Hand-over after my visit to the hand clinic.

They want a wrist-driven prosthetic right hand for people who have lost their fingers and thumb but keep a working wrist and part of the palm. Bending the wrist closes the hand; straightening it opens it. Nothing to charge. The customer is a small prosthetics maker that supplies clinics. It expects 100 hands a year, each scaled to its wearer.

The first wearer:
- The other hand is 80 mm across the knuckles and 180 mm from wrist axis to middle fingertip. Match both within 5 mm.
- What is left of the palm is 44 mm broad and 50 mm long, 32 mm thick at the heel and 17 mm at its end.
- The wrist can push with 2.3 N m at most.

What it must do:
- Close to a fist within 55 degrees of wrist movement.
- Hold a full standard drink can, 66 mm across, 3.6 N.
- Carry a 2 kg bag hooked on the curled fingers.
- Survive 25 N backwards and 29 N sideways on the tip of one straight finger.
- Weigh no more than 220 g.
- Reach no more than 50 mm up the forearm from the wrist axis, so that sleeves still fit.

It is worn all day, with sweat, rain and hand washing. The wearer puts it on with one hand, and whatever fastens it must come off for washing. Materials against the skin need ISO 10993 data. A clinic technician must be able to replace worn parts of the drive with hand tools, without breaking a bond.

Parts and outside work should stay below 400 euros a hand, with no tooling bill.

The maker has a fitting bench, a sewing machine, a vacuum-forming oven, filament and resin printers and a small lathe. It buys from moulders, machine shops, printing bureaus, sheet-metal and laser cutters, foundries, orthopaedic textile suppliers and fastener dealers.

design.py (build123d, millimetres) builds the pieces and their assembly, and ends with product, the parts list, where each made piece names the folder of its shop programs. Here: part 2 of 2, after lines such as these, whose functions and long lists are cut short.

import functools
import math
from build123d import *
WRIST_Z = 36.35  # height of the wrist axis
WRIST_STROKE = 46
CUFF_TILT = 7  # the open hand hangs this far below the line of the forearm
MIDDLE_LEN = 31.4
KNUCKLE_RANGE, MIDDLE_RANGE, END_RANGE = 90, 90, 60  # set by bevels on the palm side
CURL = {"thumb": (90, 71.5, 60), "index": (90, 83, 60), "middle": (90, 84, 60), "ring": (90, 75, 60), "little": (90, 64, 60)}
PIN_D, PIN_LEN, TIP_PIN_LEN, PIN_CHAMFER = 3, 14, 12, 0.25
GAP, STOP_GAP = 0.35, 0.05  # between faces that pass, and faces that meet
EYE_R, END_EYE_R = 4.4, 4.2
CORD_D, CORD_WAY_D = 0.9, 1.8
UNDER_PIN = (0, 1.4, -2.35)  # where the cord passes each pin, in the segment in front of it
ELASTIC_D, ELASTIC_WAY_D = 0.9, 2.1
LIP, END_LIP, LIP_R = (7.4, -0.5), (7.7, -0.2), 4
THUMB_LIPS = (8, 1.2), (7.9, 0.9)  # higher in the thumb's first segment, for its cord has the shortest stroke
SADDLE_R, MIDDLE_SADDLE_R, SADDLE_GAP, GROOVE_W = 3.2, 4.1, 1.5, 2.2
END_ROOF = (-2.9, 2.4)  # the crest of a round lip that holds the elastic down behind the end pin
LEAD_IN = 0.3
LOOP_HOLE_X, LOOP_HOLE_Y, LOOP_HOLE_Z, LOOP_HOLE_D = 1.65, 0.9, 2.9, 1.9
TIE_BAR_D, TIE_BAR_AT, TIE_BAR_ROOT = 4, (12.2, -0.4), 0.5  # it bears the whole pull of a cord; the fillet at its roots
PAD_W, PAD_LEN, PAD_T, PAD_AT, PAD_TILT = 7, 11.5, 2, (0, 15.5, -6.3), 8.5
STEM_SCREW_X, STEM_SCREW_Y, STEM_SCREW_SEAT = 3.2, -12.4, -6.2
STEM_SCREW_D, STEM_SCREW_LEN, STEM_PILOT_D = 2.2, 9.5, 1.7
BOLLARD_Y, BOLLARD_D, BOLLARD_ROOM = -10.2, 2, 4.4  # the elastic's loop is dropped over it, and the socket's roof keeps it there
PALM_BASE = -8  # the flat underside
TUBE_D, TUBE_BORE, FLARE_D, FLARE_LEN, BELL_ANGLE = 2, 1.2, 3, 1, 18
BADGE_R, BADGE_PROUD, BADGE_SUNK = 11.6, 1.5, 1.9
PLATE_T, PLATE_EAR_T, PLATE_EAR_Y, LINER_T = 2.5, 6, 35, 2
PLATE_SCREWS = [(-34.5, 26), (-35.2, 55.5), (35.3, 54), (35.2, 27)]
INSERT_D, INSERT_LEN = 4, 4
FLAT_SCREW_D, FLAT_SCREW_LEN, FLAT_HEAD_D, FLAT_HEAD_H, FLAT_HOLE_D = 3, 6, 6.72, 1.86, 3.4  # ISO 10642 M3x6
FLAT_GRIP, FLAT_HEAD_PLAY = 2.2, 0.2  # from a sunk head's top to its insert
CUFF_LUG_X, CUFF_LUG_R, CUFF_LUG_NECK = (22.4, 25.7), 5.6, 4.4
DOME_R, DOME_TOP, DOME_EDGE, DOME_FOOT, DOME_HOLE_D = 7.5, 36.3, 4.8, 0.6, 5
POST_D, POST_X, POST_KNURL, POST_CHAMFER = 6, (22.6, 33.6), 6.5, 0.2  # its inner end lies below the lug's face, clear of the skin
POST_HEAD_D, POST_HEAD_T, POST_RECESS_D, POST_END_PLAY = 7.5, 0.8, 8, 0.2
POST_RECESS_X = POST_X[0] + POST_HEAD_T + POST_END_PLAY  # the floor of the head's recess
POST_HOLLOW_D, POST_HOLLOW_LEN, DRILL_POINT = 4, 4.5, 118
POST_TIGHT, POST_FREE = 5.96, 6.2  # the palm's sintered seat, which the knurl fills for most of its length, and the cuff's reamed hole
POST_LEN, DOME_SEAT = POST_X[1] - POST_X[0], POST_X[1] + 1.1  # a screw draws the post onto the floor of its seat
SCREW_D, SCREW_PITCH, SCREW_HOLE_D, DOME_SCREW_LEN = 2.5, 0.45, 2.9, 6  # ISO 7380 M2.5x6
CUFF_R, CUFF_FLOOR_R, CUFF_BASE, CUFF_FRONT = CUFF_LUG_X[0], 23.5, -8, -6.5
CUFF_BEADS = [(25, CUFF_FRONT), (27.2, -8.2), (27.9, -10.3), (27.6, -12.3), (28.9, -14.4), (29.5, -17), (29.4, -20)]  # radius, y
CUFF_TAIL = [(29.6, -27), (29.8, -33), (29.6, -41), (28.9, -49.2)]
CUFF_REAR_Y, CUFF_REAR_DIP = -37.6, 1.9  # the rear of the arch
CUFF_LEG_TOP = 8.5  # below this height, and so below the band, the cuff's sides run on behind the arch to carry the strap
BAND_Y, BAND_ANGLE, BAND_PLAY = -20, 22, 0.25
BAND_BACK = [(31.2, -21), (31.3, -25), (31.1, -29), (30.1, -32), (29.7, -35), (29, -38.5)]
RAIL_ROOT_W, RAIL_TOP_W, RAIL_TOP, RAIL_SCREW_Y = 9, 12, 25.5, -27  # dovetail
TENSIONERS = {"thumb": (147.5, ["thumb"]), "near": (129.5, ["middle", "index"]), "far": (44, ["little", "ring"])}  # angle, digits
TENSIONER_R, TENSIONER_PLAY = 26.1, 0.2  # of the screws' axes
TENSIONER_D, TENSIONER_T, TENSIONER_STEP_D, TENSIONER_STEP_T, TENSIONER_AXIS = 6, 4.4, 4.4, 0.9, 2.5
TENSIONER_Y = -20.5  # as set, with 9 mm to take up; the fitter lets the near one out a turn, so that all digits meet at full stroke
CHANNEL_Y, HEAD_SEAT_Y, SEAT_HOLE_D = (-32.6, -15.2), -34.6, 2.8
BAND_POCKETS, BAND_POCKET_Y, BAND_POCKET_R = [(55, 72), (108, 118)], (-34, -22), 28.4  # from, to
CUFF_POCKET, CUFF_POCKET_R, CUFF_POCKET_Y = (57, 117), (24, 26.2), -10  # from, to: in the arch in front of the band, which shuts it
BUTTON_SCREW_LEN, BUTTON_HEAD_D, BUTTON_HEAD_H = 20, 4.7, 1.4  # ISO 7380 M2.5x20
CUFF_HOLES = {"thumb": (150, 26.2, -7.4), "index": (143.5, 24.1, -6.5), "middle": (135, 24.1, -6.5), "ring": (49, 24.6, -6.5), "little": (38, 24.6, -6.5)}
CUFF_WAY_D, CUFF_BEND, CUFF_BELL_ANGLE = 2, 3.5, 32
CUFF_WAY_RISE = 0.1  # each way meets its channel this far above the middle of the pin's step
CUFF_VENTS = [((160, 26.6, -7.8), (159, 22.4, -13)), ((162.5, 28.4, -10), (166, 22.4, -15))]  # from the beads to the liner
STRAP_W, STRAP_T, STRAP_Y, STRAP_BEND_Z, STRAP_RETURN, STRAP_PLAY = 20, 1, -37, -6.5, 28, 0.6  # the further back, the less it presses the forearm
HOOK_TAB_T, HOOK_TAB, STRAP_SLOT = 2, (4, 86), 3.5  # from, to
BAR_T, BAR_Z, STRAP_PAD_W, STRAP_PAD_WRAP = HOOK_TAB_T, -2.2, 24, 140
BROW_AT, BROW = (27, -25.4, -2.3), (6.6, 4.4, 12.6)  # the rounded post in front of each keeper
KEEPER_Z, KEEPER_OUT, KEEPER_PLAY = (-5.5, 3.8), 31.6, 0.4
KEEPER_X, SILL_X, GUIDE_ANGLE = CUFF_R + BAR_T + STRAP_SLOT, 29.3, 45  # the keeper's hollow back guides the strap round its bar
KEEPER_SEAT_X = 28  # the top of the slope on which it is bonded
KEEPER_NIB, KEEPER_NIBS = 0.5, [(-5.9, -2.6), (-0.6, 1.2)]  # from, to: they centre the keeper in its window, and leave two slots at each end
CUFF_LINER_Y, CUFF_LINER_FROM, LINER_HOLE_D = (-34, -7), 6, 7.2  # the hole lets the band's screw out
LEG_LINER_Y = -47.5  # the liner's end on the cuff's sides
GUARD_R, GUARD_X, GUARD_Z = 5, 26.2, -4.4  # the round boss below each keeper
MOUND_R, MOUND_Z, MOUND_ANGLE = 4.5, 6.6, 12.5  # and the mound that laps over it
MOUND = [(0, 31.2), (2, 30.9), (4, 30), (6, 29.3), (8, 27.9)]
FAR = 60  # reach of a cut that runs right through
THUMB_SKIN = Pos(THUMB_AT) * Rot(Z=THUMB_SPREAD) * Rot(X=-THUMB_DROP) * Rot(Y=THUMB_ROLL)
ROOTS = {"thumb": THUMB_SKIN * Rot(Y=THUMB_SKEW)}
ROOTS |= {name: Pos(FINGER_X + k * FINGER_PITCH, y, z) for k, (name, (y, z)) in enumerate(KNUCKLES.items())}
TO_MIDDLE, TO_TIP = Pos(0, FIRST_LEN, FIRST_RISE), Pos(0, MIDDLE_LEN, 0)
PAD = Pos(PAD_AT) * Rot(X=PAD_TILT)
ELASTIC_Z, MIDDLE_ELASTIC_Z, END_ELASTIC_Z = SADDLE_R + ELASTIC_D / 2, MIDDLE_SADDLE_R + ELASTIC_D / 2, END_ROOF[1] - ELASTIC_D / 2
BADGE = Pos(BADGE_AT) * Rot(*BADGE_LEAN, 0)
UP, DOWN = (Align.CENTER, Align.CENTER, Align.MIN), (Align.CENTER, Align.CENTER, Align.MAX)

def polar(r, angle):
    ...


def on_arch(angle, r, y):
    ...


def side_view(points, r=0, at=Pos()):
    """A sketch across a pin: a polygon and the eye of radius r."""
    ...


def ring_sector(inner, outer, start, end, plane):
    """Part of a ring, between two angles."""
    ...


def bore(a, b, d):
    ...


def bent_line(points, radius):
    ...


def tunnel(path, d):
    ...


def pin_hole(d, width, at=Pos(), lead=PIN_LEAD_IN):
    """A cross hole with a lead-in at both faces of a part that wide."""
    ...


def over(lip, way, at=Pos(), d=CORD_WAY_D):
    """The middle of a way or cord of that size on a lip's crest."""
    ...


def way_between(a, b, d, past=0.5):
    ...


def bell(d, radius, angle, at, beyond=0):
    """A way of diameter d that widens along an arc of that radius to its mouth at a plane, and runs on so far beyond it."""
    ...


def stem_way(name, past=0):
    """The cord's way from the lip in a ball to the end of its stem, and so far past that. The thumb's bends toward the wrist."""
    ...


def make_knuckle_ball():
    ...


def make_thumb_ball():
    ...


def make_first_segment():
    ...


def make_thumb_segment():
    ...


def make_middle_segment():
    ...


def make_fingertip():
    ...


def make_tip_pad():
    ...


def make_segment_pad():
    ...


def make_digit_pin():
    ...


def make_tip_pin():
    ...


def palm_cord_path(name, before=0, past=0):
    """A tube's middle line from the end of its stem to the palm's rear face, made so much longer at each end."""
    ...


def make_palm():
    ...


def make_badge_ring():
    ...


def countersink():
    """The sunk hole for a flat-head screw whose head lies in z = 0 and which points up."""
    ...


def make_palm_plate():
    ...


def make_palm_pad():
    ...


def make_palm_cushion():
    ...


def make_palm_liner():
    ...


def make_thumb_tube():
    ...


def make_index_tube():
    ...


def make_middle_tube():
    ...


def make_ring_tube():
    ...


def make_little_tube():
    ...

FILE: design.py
# ---------------------------------------------------------------- wrist pivots, built along z from the inside outward
def make_wrist_post():
    """Knurled into the palm; the cuff's lug runs on its hollow inner end, behind its head."""
    r = POST_HOLLOW_D / 2
    with BuildPart() as post:
        Cylinder(POST_D / 2, POST_LEN, align=UP)
        chamfer(post.edges().filter_by(GeomType.CIRCLE).sort_by(Axis.Z)[-1], LEAD_IN)
        Cylinder(POST_HEAD_D / 2, POST_HEAD_T, align=UP)
        Cylinder(SCREW_D / 2, POST_LEN, align=UP, mode=Mode.SUBTRACT)
        Cylinder(r, POST_HOLLOW_LEN, align=UP, mode=Mode.SUBTRACT)
        with Locations((0, 0, POST_HOLLOW_LEN)):
            Cone(r, 0, r / math.tan(math.radians(DRILL_POINT / 2)), align=UP, mode=Mode.SUBTRACT)
        chamfer(post.faces().sort_by(Axis.Z)[0].edges(), POST_CHAMFER)
    return post.part


# ---------------------------------------------------------------- cuff
def tensioner_place(name, y):
    """On a tensioner's axis: z points to the rear, y out of the arch, x back toward the far side."""
    angle = TENSIONERS[name][0]
    return Plane(on_arch(angle, TENSIONER_R, y), x_dir=on_arch(angle - 90, 1, 0), z_dir=(0, -1, 0)).location


def strand(digit, y, turn=0, rise=0):
    """A point on a digit's cord in its channel, or so many degrees on round the step of a pin that stands at y."""
    name, digits = next((name, digits) for name, (_, digits) in TENSIONERS.items() if digit in digits)
    across, back = polar((TENSIONER_STEP_D + CORD_D) / 2, turn)
    side = len(digits) - 1 - 2 * digits.index(digit)
    return (tensioner_place(name, y) * Pos(side * across, TENSIONER_STEP_T / 2 + rise - TENSIONER_AXIS, back)).position


def cuff_cord_path(name, before=0, past=0):
    """From a cord's hole in the cuff's front to its tensioner's channel, made so much longer at each end."""
    hole = on_arch(*CUFF_HOLES[name])
    corner, end = (strand(name, CHANNEL_Y[1] + ahead, rise=CUFF_WAY_RISE) for ahead in (1, -1 - past))
    return bent_line([hole + (hole - corner).normalized() * before, corner, end], CUFF_BEND)


def cuff_way(name):
    path = cuff_cord_path(name)
    mouth = bell(CUFF_WAY_D, CUFF_BEND, CUFF_BELL_ANGLE, Plane(path @ 0, z_dir=-(path % 0)), 2)
    return [mouth, tunnel(cuff_cord_path(name, -polar(CUFF_BEND, CUFF_BELL_ANGLE)[1], 0.5), CUFF_WAY_D)]


def keeper_seat():
    """Top and foot of the slope on which a keeper is bonded, as x and z."""
    return Vector(KEEPER_SEAT_X, KEEPER_Z[1]), Vector(CUFF_R + BAR_T / 2, BAR_Z) + polar(BAR_T / 2 + STRAP_SLOT, GUIDE_ANGLE)


def channel(name, open_by=0):
    """The room of a tensioner pin, opened so far inward."""
    rear, front = CHANNEL_Y
    with BuildPart() as room:
        with Locations(tensioner_place(name, front) * Pos(0, TENSIONER_T - TENSIONER_AXIS + TENSIONER_PLAY, 0)):
            Box(TENSIONER_D + 2 * TENSIONER_PLAY, TENSIONER_T + 2 * TENSIONER_PLAY + open_by, front - rear, align=(Align.CENTER, Align.MAX, Align.MIN))
    return room.part


def screw_seat(name):
    """The hole of a tensioner's screw, and the pocket for its head."""
    with BuildPart() as seat:
        with Locations(tensioner_place(name, HEAD_SEAT_Y)):
            Cylinder(SEAT_HOLE_D / 2, BUTTON_SCREW_LEN + 0.5, align=DOWN)
            Cylinder(BUTTON_HEAD_D / 2 + TENSIONER_PLAY, FAR / 6, align=UP)
    return seat.part


def rear_cut():
    with BuildSketch() as cut:
        with BuildLine():
            ThreePointArc((-CUFF_R - 10, CUFF_REAR_Y - 0.9), (0, CUFF_REAR_Y + CUFF_REAR_DIP), (CUFF_R + 10, CUFF_REAR_Y - 0.9))
            Polyline((CUFF_R + 10, CUFF_REAR_Y - 0.9), (CUFF_R + 10, -FAR), (-CUFF_R - 10, -FAR), (-CUFF_R - 10, CUFF_REAR_Y - 0.9))
        make_face()
    return cut.sketch


def band_section(grow=0):
    """The sector that the band fills, less the dovetail rail, at the band's front face."""
    with BuildSketch(Plane.XZ.offset(-BAND_Y)) as sector:
        Polygon((0, -grow), polar(FAR, BAND_ANGLE), (0, FAR), polar(FAR, 180 - BAND_ANGLE), align=None)
        Circle(CUFF_FLOOR_R + BAND_PLAY - grow, mode=Mode.SUBTRACT)
        root, top = RAIL_ROOT_W / 2 + BAND_PLAY - grow, RAIL_TOP_W / 2 + BAND_PLAY - grow
        Polygon((root, CUFF_R), (top, RAIL_TOP), (-top, RAIL_TOP), (-root, CUFF_R), align=None, mode=Mode.SUBTRACT)
    return sector.sketch


def make_cuff():
    lug_in, lug_out = CUFF_LUG_X
    window = STRAP_W + 2 * STRAP_PLAY
    with BuildPart() as side:
        # one lug, and one keeper's guards
        lug = [(0, CUFF_LUG_NECK), (-9, CUFF_LUG_NECK), (-9, CUFF_BASE), (-5.5, CUFF_BASE), polar(CUFF_LUG_R, -60)]
        extrude(side_view(lug, CUFF_LUG_R, Pos(lug_in, 0, 0)), amount=lug_out - lug_in, dir=(1, 0, 0))
        with Locations(BROW_AT):
            brow = Box(*BROW, mode=Mode.PRIVATE)
        add(brow.fillet(1.6, brow.edges()))
        with Locations((CUFF_R, STRAP_Y, CUFF_BASE)):
            Box(SILL_X - CUFF_R, window + 2, KEEPER_Z[0] - CUFF_BASE, align=(Align.MIN, Align.CENTER, Align.MIN))
        with Locations((GUARD_X, STRAP_Y, GUARD_Z)):
            Sphere(GUARD_R, 0, 90, rotation=(0, 90, 0), align=UP)
        crest = Plane((0, STRAP_Y, 0), x_dir=(0, 1, 0), z_dir=on_arch(MOUND_ANGLE - 90, 1, 0))
        with BuildSketch(crest):
            with BuildLine():
                Spline(MOUND, tangents=((1, 0), (1, -1)))
                Polyline(MOUND[-1], (MOUND[-1][0], CUFF_FLOOR_R), (0, CUFF_FLOOR_R), MOUND[0])
            make_face()
        revolve(axis=Axis(crest.origin, crest.y_dir))
    with BuildPart() as hollows:
        # room for the palm's lug and the dome, the bearing for the post and the recess for its head
        add(bore((lug_out, 0, 0), (FAR, 0, 0), 2 * (DOME_R + GAP)))
        add(pin_hole(POST_FREE, lug_out - POST_RECESS_X, Pos((POST_RECESS_X + lug_out) / 2, 0, 0)))
        add(bore((0, 0, 0), (POST_RECESS_X, 0, 0), POST_RECESS_D))
        # window for the keeper, with its nibs
        top, foot = keeper_seat()
        with BuildSketch(Plane.YZ.offset(foot.X)):
            with Locations((STRAP_Y, sum(KEEPER_Z) / 2)):
                Rectangle(window, KEEPER_Z[1] - KEEPER_Z[0] + KEEPER_PLAY)
            with Locations((STRAP_Y, MOUND_Z)):
                Circle(MOUND_R, mode=Mode.SUBTRACT)
            for low, high in KEEPER_NIBS:
                with Locations([(STRAP_Y + end * window / 2, (low + high) / 2) for end in (1, -1)]):
                    Rectangle(2 * KEEPER_NIB, high - low, mode=Mode.SUBTRACT)
        extrude(amount=FAR / 3)
        with BuildSketch(Plane.XZ.offset(-STRAP_Y)):
            Polygon(foot, top * 2 - foot, (foot.X, FAR / 6), align=None)
        extrude(amount=window / 2, both=True, mode=Mode.SUBTRACT)
        # the strap's way round its bar
        with BuildSketch(Plane.XZ.offset(-STRAP_Y)):
            with Locations((CUFF_R + BAR_T / 2, BAR_Z - FAR / 12)):
                SlotCenterToCenter(FAR / 6, BAR_T + 2 * STRAP_SLOT, rotation=90)
            with Locations((CUFF_R + BAR_T / 2, (BAR_Z + STRAP_BEND_Z) / 2)):
                SlotCenterToCenter(BAR_Z - STRAP_BEND_Z, BAR_T, rotation=90, mode=Mode.SUBTRACT)
        extrude(amount=window / 2, both=True)
    with BuildPart() as cuff:
        with BuildSketch():
            with BuildLine():
                Spline(CUFF_BEADS + CUFF_TAIL)
                Polyline(CUFF_TAIL[-1], (0, CUFF_TAIL[-1][1]), (0, CUFF_FRONT), CUFF_BEADS[0])
            make_face()
        revolve(axis=Axis.Y)
        with BuildSketch(Plane.XZ):
            with Locations((0, -FAR / 2)):
                SlotCenterToCenter(FAR, 2 * CUFF_R, rotation=90)
        extrude(amount=FAR, mode=Mode.SUBTRACT)
        extrude(side_view([(0, CUFF_BASE), (-FAR, CUFF_BASE), (-FAR, -FAR), (0, -FAR)]), amount=FAR, both=True, mode=Mode.SUBTRACT)
        add([side.part, side.part.mirror(Plane.YZ)])
        extrude(Pos(0, 0, CUFF_LEG_TOP) * rear_cut(), amount=FAR, dir=(0, 0, 1), mode=Mode.SUBTRACT)
        add([hollows.part, hollows.part.mirror(Plane.YZ)], mode=Mode.SUBTRACT)
        extrude(band_section(BAND_PLAY), amount=FAR, dir=(0, -1, 0), mode=Mode.SUBTRACT)
        with Locations((0, RAIL_SCREW_Y, RAIL_TOP - FLAT_GRIP)):
            add(countersink(), mode=Mode.SUBTRACT)
        extrude(ring_sector(*CUFF_POCKET_R, *CUFF_POCKET, Plane.XZ.offset(-CUFF_POCKET_Y)), amount=CUFF_POCKET_Y - BAND_Y, mode=Mode.SUBTRACT)
        # the front ends of the tensioners' channels, the cords' ways into them, and the vents
        add([cut for name in TENSIONERS for cut in (channel(name), screw_seat(name))], mode=Mode.SUBTRACT)
        add([cut for name in ROOTS for cut in cuff_way(name)], mode=Mode.SUBTRACT)
        add([way_between(on_arch(*outer), on_arch(*inner), CUFF_WAY_D, past=2) for outer, inner in CUFF_VENTS], mode=Mode.SUBTRACT)
    return cuff.part


def make_cuff_band():
    """The tensioners' housing. The pins are laid in from inside, and the cuff's floor shuts them in."""
    with BuildPart() as band:
        with BuildSketch():
            with BuildLine():
                Spline(BAND_BACK)
                Polyline(BAND_BACK[-1], (CUFF_R, BAND_BACK[-1][1]), (CUFF_R, BAND_Y), (BAND_BACK[0][0] - 0.7, BAND_Y), BAND_BACK[0])
            make_face()
        revolve(axis=Axis.Y)
        extrude(band_section(), amount=FAR, dir=(0, -1, 0), mode=Mode.INTERSECT)
        extrude(rear_cut(), amount=FAR, both=True, mode=Mode.SUBTRACT)
        with Locations((0, RAIL_SCREW_Y, RAIL_TOP)):
            Cylinder(INSERT_D / 2, INSERT_LEN + 0.5, align=UP, mode=Mode.SUBTRACT)
        add([cut for name in TENSIONERS for cut in (channel(name, open_by=1), screw_seat(name))], mode=Mode.SUBTRACT)
        rear, front = BAND_POCKET_Y
        for start, end in BAND_POCKETS:
            extrude(ring_sector(CUFF_R, BAND_POCKET_R, start, end, Plane.XZ.offset(-front)), amount=front - rear, mode=Mode.SUBTRACT)
    return band.part


def make_tensioner_pin():
    """A brass disc on z, its step at z = 0, tapped across."""
    with BuildPart() as pin:
        Cylinder(TENSIONER_STEP_D / 2, TENSIONER_STEP_T, align=UP)
        with Locations((0, 0, TENSIONER_STEP_T)):
            Cylinder(TENSIONER_D / 2, TENSIONER_T - TENSIONER_STEP_T, align=UP)
        with Locations((0, 0, TENSIONER_AXIS)):
            Cylinder(SCREW_D / 2, FAR, rotation=(90, 0, 0), mode=Mode.SUBTRACT)
    return pin.part


def make_strap_keeper():
    """Fills the cuff's window and covers the strap's turn. One piece serves both sides."""
    low, (top, foot) = KEEPER_Z[0], keeper_seat()
    with BuildPart() as keeper:
        with BuildSketch(Plane.XZ):
            with BuildLine():
                Line(top, foot)
                RadiusArc(foot, (KEEPER_X, BAR_Z), BAR_T / 2 + STRAP_SLOT)
                Polyline((KEEPER_X, BAR_Z), (KEEPER_X, low), (29.4, low))
                Spline((29.4, low), (KEEPER_OUT, -2), (30.6, 1.6), top)
            make_face()
        extrude(amount=STRAP_W / 2, both=True)
        add(bore((0, 0, MOUND_Z), (FAR, 0, MOUND_Z), 2 * MOUND_R + KEEPER_PLAY), mode=Mode.SUBTRACT)
    return keeper.part


def under_arm(inner, outer, start, end):
    """A layer of the strap, between two angles down from its bar."""
    return ring_sector(inner, outer, -end, -start, Plane.XY).moved(Pos(0, STRAP_BEND_Z))


def make_loop_strap():
    back = CUFF_R + BAR_T
    with BuildPart() as strap:
        with BuildSketch(Plane.XZ):
            add([under_arm(CUFF_R - STRAP_T, CUFF_R, 0, 90), under_arm(back, back + STRAP_T, 0, STRAP_RETURN)])
            add(ring_sector(BAR_T / 2, BAR_T / 2 + STRAP_T, 0, 180, Plane.XY).moved(Pos(CUFF_R + BAR_T / 2, BAR_Z)))
            with Locations((CUFF_R - STRAP_T, STRAP_BEND_Z), (back, STRAP_BEND_Z)):
                Rectangle(STRAP_T, BAR_Z - STRAP_BEND_Z, align=Align.MIN)
            mirror(about=Plane.YZ)
        extrude(amount=STRAP_W / 2, both=True)
    return strap.part


def make_hook_strap():
    """Lapped and sewn on each end of the loop strap, which it carries on."""
    with BuildPart() as tab:
        with BuildSketch(Plane.XZ):
            add(under_arm(CUFF_R, CUFF_R + HOOK_TAB_T, *HOOK_TAB))
        extrude(amount=STRAP_W / 2, both=True)
    return tab.part


def make_strap_pad():
    with BuildPart() as pad:
        with BuildSketch(Plane.XZ):
            add(under_arm(CUFF_R - STRAP_T - LINER_T, CUFF_R - STRAP_T, 90 - STRAP_PAD_WRAP / 2, 90 + STRAP_PAD_WRAP / 2))
        extrude(amount=STRAP_PAD_W / 2, both=True)
    return pad.part


def make_cuff_liner():
    rear, front = CUFF_LINER_Y
    with BuildPart() as liner:
        extrude(ring_sector(CUFF_R - LINER_T, CUFF_R, CUFF_LINER_FROM, 180 - CUFF_LINER_FROM, Plane.XZ.offset(-front)), amount=front - LEG_LINER_Y)
        with Locations((0, rear, CUFF_LEG_TOP)):
            Box(FAR, FAR, FAR, align=(Align.CENTER, Align.MAX, Align.MIN), mode=Mode.SUBTRACT)
        with Locations((0, RAIL_SCREW_Y, 0)):
            Cylinder(LINER_HOLE_D / 2, FAR, align=UP, mode=Mode.SUBTRACT)
    return liner.part


# ---------------------------------------------------------------- bought parts
def button_screw(length):
    with BuildPart() as screw:
        Cylinder(BUTTON_HEAD_D / 2, BUTTON_HEAD_H, align=UP)
        fillet(screw.edges().filter_by(GeomType.CIRCLE).sort_by(Axis.Z)[-1], 1.1)
        Cylinder(SCREW_D / 2, length, align=DOWN)
        chamfer(screw.edges().filter_by(GeomType.CIRCLE).sort_by(Axis.Z)[0], 0.25)
        with BuildSketch(Plane.XY.offset(BUTTON_HEAD_H)):
            RegularPolygon(0.75, 6, major_radius=False)
        extrude(amount=-1, mode=Mode.SUBTRACT)
    return screw.part


def make_tensioner_screw():
    return button_screw(BUTTON_SCREW_LEN)


def make_dome_screw():
    return button_screw(DOME_SCREW_LEN)


def make_flat_screw():
    with BuildPart() as screw:
        Cone(FLAT_SCREW_D / 2, FLAT_HEAD_D / 2, FLAT_HEAD_H, align=DOWN)
        Cylinder(FLAT_SCREW_D / 2, FLAT_SCREW_LEN, align=DOWN)
        with BuildSketch():
            RegularPolygon(1, 6, major_radius=False)
        extrude(amount=-1.3, mode=Mode.SUBTRACT)
    return screw.part


def make_stem_screw():
    with BuildPart() as screw:
        Cylinder(2.1, 1.8, align=UP)
        fillet(screw.edges().filter_by(GeomType.CIRCLE).sort_by(Axis.Z)[-1], 0.8)
        Cylinder(STEM_SCREW_D / 2, STEM_SCREW_LEN - 1.75, align=DOWN)
        with Locations((0, 0, -STEM_SCREW_LEN)):
            Cone(0.2, STEM_SCREW_D / 2, 1.75, align=UP)
        with Locations((0, 0, 1.8)):
            Box(2.2, 0.5, 1, align=DOWN, mode=Mode.SUBTRACT)
            Box(0.5, 2.2, 1, align=DOWN, mode=Mode.SUBTRACT)
    return screw.part


def make_insert():
    with BuildPart() as insert:
        Cylinder(INSERT_D / 2, INSERT_LEN, align=DOWN)
        Cylinder(FLAT_SCREW_D / 2, INSERT_LEN, align=DOWN, mode=Mode.SUBTRACT)
    return insert.part


# ---------------------------------------------------------------- assembly
HAND = Pos(0, 0, WRIST_Z)
CUFF = HAND * Rot(X=CUFF_TILT)
FLIP = Rot(X=180)
KNUCKLE_PINS = [HAND * root for root in ROOTS.values()]
FIRSTS = [HAND * THUMB_SKIN] + KNUCKLE_PINS[1:]
MIDDLES = [at * TO_MIDDLE for at in FIRSTS]
TIPS = [at * TO_TIP for at in MIDDLES]
PIVOTS = [HAND * Rot(Y=turn) for turn in (-90, 90)]
SIDES = [CUFF * Pos(0, STRAP_Y, 0) * Rot(Z=turn) for turn in (180, 0)]


def laid(stations):
    """A cable's points, each with its body and the way that the cable runs there."""
    points = [point for _, point in stations]
    legs = [(b - a).normalized() for a, b in zip(points, points[1:])]
    ways = [(a + b).normalized() for a, b in zip(legs[:1] + legs, legs + legs[-1:])]
    return [[body, list(point), list(way)] for (body, point), way in zip(stations, ways)]


def on(body, at, *points):
    return [(body, (at * Pos(point)).position) for point in points]


def corners(path):
    return [path @ 0] + [edge @ t for edge in path.order_edges() for t in ((0.5, 1) if edge.length > 8 else (1,))]


def digit_cord(name):
    """From the step of the tensioner pin, over the wrist axis, through the tube and under each pin of the digit, to the tie bar."""
    k = list(ROOTS).index(name)
    bar = (0, TIE_BAR_AT[0] - (TIE_BAR_D + CORD_D) / 2, over(END_LIP, 1).Z)
    step = [strand(name, TENSIONER_Y, turn) for turn in ((-90,) if name == "thumb" else (90, 45, 0))]
    lip, lips = functools.partial(over, d=CORD_D), THUMB_LIPS if name == "thumb" else (LIP, LIP)
    return (on("cuff", CUFF, *step, *corners(cuff_cord_path(name))[::-1])
            + on("palm", HAND, *corners(palm_cord_path(name))[::-1])
            + on("palm", KNUCKLE_PINS[k], stem_way(name) @ 0.5, lip(LIP, -1))
            + on(f"{name} first", KNUCKLE_PINS[k], UNDER_PIN, lip(lips[0], 1))
            + on(f"{name} first", MIDDLES[k], lip(lips[1], -1))
            + on(f"{name} middle", MIDDLES[k], UNDER_PIN, lip(LIP, 1), lip(END_LIP, -1, TO_TIP))
            + on(f"{name} tip", TIPS[k], UNDER_PIN, lip(END_LIP, 1), bar))


def closing_cord(digits):
    """The thumb's cord, or the one that runs from a fingertip round the tensioner pin to its neighbour's."""
    first, *second = map(digit_cord, digits)
    return laid(second[0][:0:-1] + first if second else first)


def return_elastic(k, name, side):
    """One strand, from the bollard in the stem, over each saddle, and up through its hole in the fingertip's cover."""
    x, mouth = side * ELASTIC_D * 0.53, EYE_R + GAP
    return laid(on("palm", KNUCKLE_PINS[k], (side * (BOLLARD_D + ELASTIC_D) / 2, BOLLARD_Y, SADDLE_R), (x, BOLLARD_Y + BOLLARD_ROOM / 2, SADDLE_R), (x, -mouth, SADDLE_R))
                + on(f"{name} first", KNUCKLE_PINS[k], (x, 1, ELASTIC_Z))
                + on(f"{name} first", MIDDLES[k], (x, -mouth, MIDDLE_SADDLE_R))
                + on(f"{name} middle", MIDDLES[k], (x, 1, MIDDLE_ELASTIC_Z), (x, MIDDLE_LEN + END_ROOF[0], END_ELASTIC_Z))
                + on(f"{name} tip", TIPS[k], (side * 0.8, -0.3, 4.6), (side * LOOP_HOLE_X, LOOP_HOLE_Y, 6.6)))


def way_of(at, direction):
    return list((at * Pos(direction)).position - at.position)


def put(copies, at=None, way=(0, 0, 1), travel=20):
    return {"put": copies if isinstance(copies, list) else [copies], "from": way_of(at or HAND, way), "travel": travel}


if __name__ == "__main__":
    ball, first, middle, tip = make_knuckle_ball(), make_first_segment(), make_middle_segment(), make_fingertip()
    pin, tip_pin, pad, tip_pad = make_digit_pin(), make_tip_pin(), make_segment_pad(), make_tip_pad()
    post, keeper, hook_tab = make_wrist_post(), make_strap_keeper(), make_hook_strap()
    tensioner, tensioner_screw = make_tensioner_pin(), make_tensioner_screw()
    dome_screw, flat_screw, stem_screw, insert = make_dome_screw(), make_flat_screw(), make_stem_screw(), make_insert()

    assembly = Compound(children=[
        CUFF * make_cuff(),  # Cuff-1
        CUFF * make_cuff_band(),  # Cuff band-1
        CUFF * Pos(0, RAIL_SCREW_Y, RAIL_TOP) * FLIP * insert,  # Insert-1
        CUFF * Pos(0, RAIL_SCREW_Y, RAIL_TOP - FLAT_GRIP) * FLIP * flat_screw,  # Flat screw-1
        *[CUFF * tensioner_place(name, TENSIONER_Y) * Rot(X=-90) * Pos(0, 0, -TENSIONER_AXIS) * tensioner for name in TENSIONERS],  # Tensioner pin
        *[CUFF * tensioner_place(name, HEAD_SEAT_Y) * tensioner_screw for name in TENSIONERS],  # Tensioner screw
        *[at * keeper for at in SIDES],  # Strap keeper
        SIDES[1] * make_loop_strap(),  # Loop strap-1
        *[at * hook_tab for at in SIDES],  # Hook strap
        SIDES[1] * make_strap_pad(),  # Strap pad-1
        CUFF * make_cuff_liner(),  # Cuff liner-1
        *[at * Pos(0, 0, POST_X[0]) * post for at in PIVOTS],  # Wrist post
        *[at * Pos(0, 0, DOME_SEAT) * dome_screw for at in PIVOTS],  # Dome screw
        HAND * make_palm(),  # Palm-1
        HAND * BADGE * Pos(0, 0, -BADGE_SUNK) * make_badge_ring(),  # Badge ring-1
        HAND * make_palm_liner(),  # Palm liner-1
        HAND * make_palm_plate(),  # Palm plate-1
        HAND * make_palm_pad(),  # Palm pad-1
        HAND * make_palm_cushion(),  # Palm cushion-1
        HAND * make_thumb_tube(),  # Thumb tube-1
        HAND * make_index_tube(),  # Index tube-1
        HAND * make_middle_tube(),  # Middle tube-1
        HAND * make_ring_tube(),  # Ring tube-1
        HAND * make_little_tube(),  # Little tube-1
        *[HAND * Pos(x, y, PALM_BASE) * FLIP * insert for x, y in PLATE_SCREWS],  # Insert
        *[HAND * Pos(x, y, PALM_BASE - FLAT_GRIP) * FLIP * flat_screw for x, y in PLATE_SCREWS],  # Flat screw
        KNUCKLE_PINS[0] * make_thumb_ball(),  # Thumb ball-1
        *[at * ball for at in KNUCKLE_PINS[1:]],  # Knuckle ball
        *[at * Pos(STEM_SCREW_X, STEM_SCREW_Y, STEM_SCREW_SEAT) * FLIP * stem_screw for at in KNUCKLE_PINS],  # Stem screw
        KNUCKLE_PINS[0] * make_thumb_segment(),  # Thumb segment-1
        *[at * first for at in FIRSTS[1:]],  # First segment
        *[at * middle for at in MIDDLES],  # Middle segment
        *[at * tip for at in TIPS],  # Fingertip
        *[at * Pos(-PIN_LEN / 2, 0, 0) * Rot(Y=90) * pin for at in KNUCKLE_PINS + MIDDLES],  # Digit pin
        *[at * Pos(-TIP_PIN_LEN / 2, 0, 0) * Rot(Y=90) * tip_pin for at in TIPS],  # Tip pin
        *[at * PAD * Pos(0, 0, -PAD_T) * pad for at in FIRSTS + MIDDLES],  # Segment pad
        *[at * tip_pad for at in TIPS],  # Tip pad
    ])

    white, blue = "white plastic", "#46449a plastic"
    printed = {"Cuff": white, "Cuff band": blue, "Strap keeper": blue, "Palm": white, "Palm plate": white, "Badge ring": blue, "Thumb ball": blue,
               "Knuckle ball": blue, "Thumb segment": white, "First segment": white, "Middle segment": white, "Fingertip": white}
    others = {"Wrist post": ("stainless steel 316", "stainless steel"), "Tensioner pin": ("brass C360", "brass"), "Palm liner": ("felt", "light grey felt")}
    for names, stuff in ((("Digit pin", "Tip pin"), ("stainless steel 420", "blackened steel")),
                         (("Segment pad", "Tip pad", "Palm pad"), ("rubber EPDM", "white rubber")),
                         (("Loop strap", "Hook strap"), ("fabric", "light grey fabric")),
                         (("Cuff liner", "Strap pad", "Palm cushion"), ("foam", "light grey foam"))):
        others |= dict.fromkeys(names, stuff)
    made = {name: ("PA12", finish) for name, finish in printed.items()} | others
    stainless = {"material": "stainless steel 304", "finish": "stainless steel"}  # against sweat and washing
    black = stainless | {"finish": "blackened steel"}
    digits = list(enumerate(ROOTS, 1))
    firsts = {n: f"First segment-{n - 1}" for n, _ in digits} | {1: "Thumb segment-1"}
    balls = {n: f"Knuckle ball-{n - 1}" for n, _ in digits} | {1: "Thumb ball-1"}
    knuckle_pin, middle_pin, first_pad, middle_pad = ({n: f"{piece}-{k * len(digits) + n}" for n, _ in digits} for piece in ("Digit pin", "Segment pad") for k in range(2))
    tubes = {name: f"{name.title()} tube" for name in ROOTS}
    tube_stuff = dict.fromkeys(ROOTS, "PTFE") | {"thumb": "PA12"}
    # the thumb's ball is closed above its tongue, and goes on with the knuckle half bent
    onto_tongue = {n: put(balls[n], KNUCKLE_PINS[n - 1], (0, -0.88, -0.47)) for n, _ in digits} | {
        1: put(balls[1], KNUCKLE_PINS[0], (0, -1, -1)) | {"turn": {"at": list(KNUCKLE_PINS[0].position), "axis": way_of(KNUCKLE_PINS[0], (1, 0, 0)), "angle": KNUCKLE_RANGE / 2}}}
    pads = {n: [(first_pad[n], firsts[n], FIRSTS[n - 1] * PAD), (middle_pad[n], f"Middle segment-{n}", MIDDLES[n - 1] * PAD),
                (f"Tip pad-{n}", f"Fingertip-{n}", TIPS[n - 1])] for n, _ in digits}
    plate_screws = range(2, len(PLATE_SCREWS) + 2)
    # name, parent, link, place, range, curl, the piece that swings, and what stops it open and shut
    hinges = [(f"{name} {joint}", parent, f"{name} {link}", at[n - 1], reach, CURL[name][k], piece, stops)
              for n, name in digits
              for k, (joint, parent, link, at, reach, piece, stops) in enumerate((
                  ("knuckle", "palm", "first", KNUCKLE_PINS, KNUCKLE_RANGE, firsts[n], [balls[n], "Palm-1"]),
                  ("middle joint", f"{name} first", "middle", MIDDLES, MIDDLE_RANGE, f"Middle segment-{n}", [firsts[n]] * 2),
                  ("end joint", f"{name} middle", "tip", TIPS, END_RANGE, f"Fingertip-{n}", [f"Middle segment-{n}"] * 2)))]

    product = {
        "name": "Wrist-driven prosthetic hand",
        "yearly": 100,
        "pieces": {name: {"folder": name.lower().replace(" ", "_"), "material": material, "finish": finish} for name, (material, finish) in made.items()}
        | {tube: {"bought": f"{tube_stuff[name]} tube {TUBE_D} x {TUBE_BORE}, {round(palm_cord_path(name).length)} long, both ends flared",
                  "material": tube_stuff[name], "finish": white, "flexible": True}
           for name, tube in tubes.items()} | {
            # a setting screw, never drawn tight: its cord keeps it seated, its patch keeps it set
            "Tensioner screw": black | {"bought": f"ISO7380 M{SCREW_D}x{BUTTON_SCREW_LEN} with nylon locking strip"},
            "Dome screw": black | {"bought": f"ISO7380 M{SCREW_D}x{DOME_SCREW_LEN} with nylon locking patch"},
            "Flat screw": stainless | {"bought": f"ISO10642 M{FLAT_SCREW_D}x{FLAT_SCREW_LEN}"},
            "Stem screw": stainless | {"bought": f"TAPPING {STEM_SCREW_D}x{STEM_SCREW_LEN}"},
            "Insert": {"bought": f"INSERT M{FLAT_SCREW_D}x{INSERT_LEN}"}},
        "bodies": {"cuff": ["Cuff-1"],
                   "palm": ["Palm-1", "Badge ring-1", "Palm liner-1", "Palm plate-1", "Palm pad-1", "Palm cushion-1"] + [f"{tube}-1" for tube in tubes.values()]
                   + [f"{piece}-{n}" for piece in ("Insert", "Flat screw") for n in plate_screws]
                   + [f"{piece}-{n}" for piece in ("Wrist post", "Dome screw") for n in (1, 2)]
                   + [copy for n, _ in digits for copy in (balls[n], f"Stem screw-{n}", knuckle_pin[n])]}
        | {f"{name} {link}": copies for n, name in digits for link, copies in (
            ("first", [firsts[n], middle_pin[n], first_pad[n]]), ("middle", [f"Middle segment-{n}", middle_pad[n]]),
            ("tip", [f"Fingertip-{n}", f"Tip pin-{n}", f"Tip pad-{n}"]))},
        "joins": [[pin, fork, "press"] for n, _ in digits
                  for pin, fork in ((knuckle_pin[n], balls[n]), (middle_pin[n], firsts[n]), (f"Tip pin-{n}", f"Fingertip-{n}"))]
        + [[f"Wrist post-{n}", "Palm-1", "press"] for n in (1, 2)]
        # The inserts are knurled and melted in with a hot tip
        + [[f"Insert-{n}", "Palm-1", "press"] for n in plate_screws] + [["Insert-1", "Cuff band-1", "press"]]
        + [[copy, under, "glue"] for n in pads for copy, under, _ in pads[n]]
        + [[f"{piece}-1", f"{under}-1", "glue"] for piece, under in (
            ("Badge ring", "Palm"), ("Palm liner", "Palm"), ("Palm pad", "Palm plate"), ("Palm cushion", "Palm plate"), ("Cuff liner", "Cuff"), ("Strap pad", "Loop strap"))]
        + [join for n in (1, 2) for join in ([f"Strap keeper-{n}", "Cuff-1", "glue"], [f"Hook strap-{n}", "Loop strap-1", "sew"])],
        "joints": [{"name": "wrist", "type": "hinge", "on": "cuff", "moves": "palm", "at": [0, 0, WRIST_Z], "axis": [-1, 0, 0], "range": [0, WRIST_STROKE], "holds_by": "hand"}]  # the wearer's
        + [{"name": name, "type": "hinge", "on": parent, "moves": link, "at": list(at.position), "axis": way_of(at, (-1, 0, 0)), "range": [0, reach]}
           for name, parent, link, at, reach, *_ in hinges],
        "stops": [{"joint": "wrist", "at": WRIST_STROKE, "between": ["Tip pad-1", "Fingertip-2"]}]
        + [{"joint": name, "at": angle, "between": [piece, stop]} for name, *_, reach, _, piece, stops in hinges for angle, stop in zip((0, reach), stops)],
        # A digit's three joints share one cord and close one after the other, or as what is gripped lets them.
        # Each is led evenly to the curl at which the empty hand ends
        "couples": [{"follows": name, "drive": "wrist", "ratio": curl / WRIST_STROKE, "cable": True} for name, *_, curl, _, _ in hinges],
        # No supply, motor or board: the wearer's wrist pulls three closing cords of UHMWPE braid (1000 N).
        # Doubled TPU elastics, tied at 2 N a strand, open the digits and, through the cords, lift the palm until the digits are straight.
        # Each elastic is one cord, looped round the bollard in its stem and tied between the two holes of its fingertip, where it can be
        # drawn tighter; it is drawn as two strands. Knots and the spliced eye round the thumb's tensioner pin are not drawn
        "cables": [{"d": CORD_D, "finish": "white plastic", "through": closing_cord(names)} for _, names in TENSIONERS.values()]
        + [{"d": ELASTIC_D, "finish": "black rubber", "through": return_elastic(n - 1, name, side)} for n, name in digits for side in (1, -1)],
        # The elastics are looped in before a digit goes into the palm, the cords laid round their tensioner pins before the band goes on; last,
        # the cords are drawn through and tied off at the fingertips, through the windows in the pads. Cords have no step of their own
        "order": [
            *[{"group": name, "steps": [
                {"put": [f"Middle segment-{n}"]},
                put(f"Fingertip-{n}", TIPS[n - 1], (0, 1, 0)), put(f"Tip pin-{n}", TIPS[n - 1], (1, 0, 0)),
                put(firsts[n], MIDDLES[n - 1], (0, -1, 0)), put(middle_pin[n], MIDDLES[n - 1], (1, 0, 0)),
                onto_tongue[n], put(knuckle_pin[n], KNUCKLE_PINS[n - 1], (1, 0, 0)),
                *[put(copy, at, (0, 0, -1)) for copy, _, at in pads[n]]]} for n, name in digits],
            {"group": "plate", "steps": [{"put": ["Palm plate-1"]}, put("Palm cushion-1"), put("Palm pad-1", way=(0, 0, -1))]},
            {"group": "hand", "steps": [
                {"put": ["Palm-1"]},
                put([f"Insert-{n}" for n in plate_screws], way=(0, 0, -1)),
                put("Badge ring-1", BADGE),
                *[{"put": [f"{tube}-1"], "in_place": "threaded"} for tube in tubes.values()],  # from the stem's socket
                *[step for n, name in digits for step in (put(f"@{name}", FIRSTS[n - 1], (0, 1, 0), 30), put(f"Stem screw-{n}", KNUCKLE_PINS[n - 1], (0, 0, -1)))],
                put("Palm liner-1", way=(0, 0, -1), travel=40),
                put("@plate", way=(0, 0, -1)),
                put([f"Flat screw-{n}" for n in plate_screws], way=(0, 0, -1), travel=30)]},
            {"group": "band", "steps": [
                {"put": ["Cuff band-1"]},
                put("Insert-1", CUFF, (0, 0, -1)),
                *[step for n, name in enumerate(TENSIONERS, 1) for step in (
                    put(f"Tensioner pin-{n}", CUFF * tensioner_place(name, 0), (0, -1, 0), 15), put(f"Tensioner screw-{n}", CUFF, (0, -1, 0), 30))]]},
            {"put": ["Cuff-1"]},
            put("@band", CUFF, (0, -1, 0), 30),
            put("Flat screw-1", CUFF, (0, 0, -1), 40),
            put("@hand", way=(0, 1, 0), travel=30),
            *[put(f"{piece}-{n}", at, (0, 0, way), 15) for n, at in enumerate(PIVOTS, 1)
              for piece, way in (("Wrist post", -1), ("Dome screw", 1))],
            put("Cuff liner-1", CUFF, (0, 0, -1), 40),
            *[put(f"Strap keeper-{n}", at, (1, 0, 0)) for n, at in enumerate(SIDES, 1)],
            {"group": "strap", "steps": [
                {"put": ["Loop strap-1"]}, *[put(f"Hook strap-{n}", CUFF, (0, -1, 0), 30) for n in (1, 2)], put("Strap pad-1", CUFF, (0, -1, 0), 40)]},
            {"put": ["@strap"], "in_place": "threaded"}],  # over both bars
        "show": [{"move": {"wrist": WRIST_STROKE}, "seconds": 1.8}, {"move": {"wrist": 0}, "seconds": 1.4},
                 {"move": {"wrist": 30}, "seconds": 1.4}, {"move": {"wrist": 0}, "seconds": 1.4}],
        "drives": [],  # body-powered
        "tools": [{"on": "Palm plate-1", "at": [0, 62, WRIST_Z - 20], "payload_kg": 2}],  # the middle of the grip; the curled fingers bear the load
        "stands": False,
        "mounted": ["Cuff-1"],  # strapped to the forearm
        "spec": {
            "grams": 190,
            "work": [{"drive": "wrist", "by": "hand", "out": "middle knuckle", "travel": KNUCKLE_RANGE, "newtons": 150}],
            "loads": [
                {"on": "Fingertip-3", "newtons": 25, "way": [0, 0, 1]}, {"on": "Fingertip-2", "newtons": 29, "way": [1, 0, 0]},
                *[{"on": f"Middle segment-{n}", "newtons": 10, "way": [0, 1, 0]} for n in (3, 4)],
                # the wearer's full force: on the plate, at the wrist, and all of it in the thumb's cord or in that of index and middle finger
                {"on": "Palm plate-1", "newtons": 95, "way": [0, 0, -1]}, {"joint": "wrist", "newton_metres": 2.3},
                {"on": "Tensioner pin-1", "newtons": 320, "way": [0, 1, 0]}, {"on": "Tensioner pin-2", "newtons": 250, "way": [0, 1, 0]},
                {"on": "Fingertip-1", "newtons": 320, "way": way_of(TIPS[0], (0, -1, 0)), "at": list((TIPS[0] * Pos(0, *TIE_BAR_AT)).position)}]},
    }
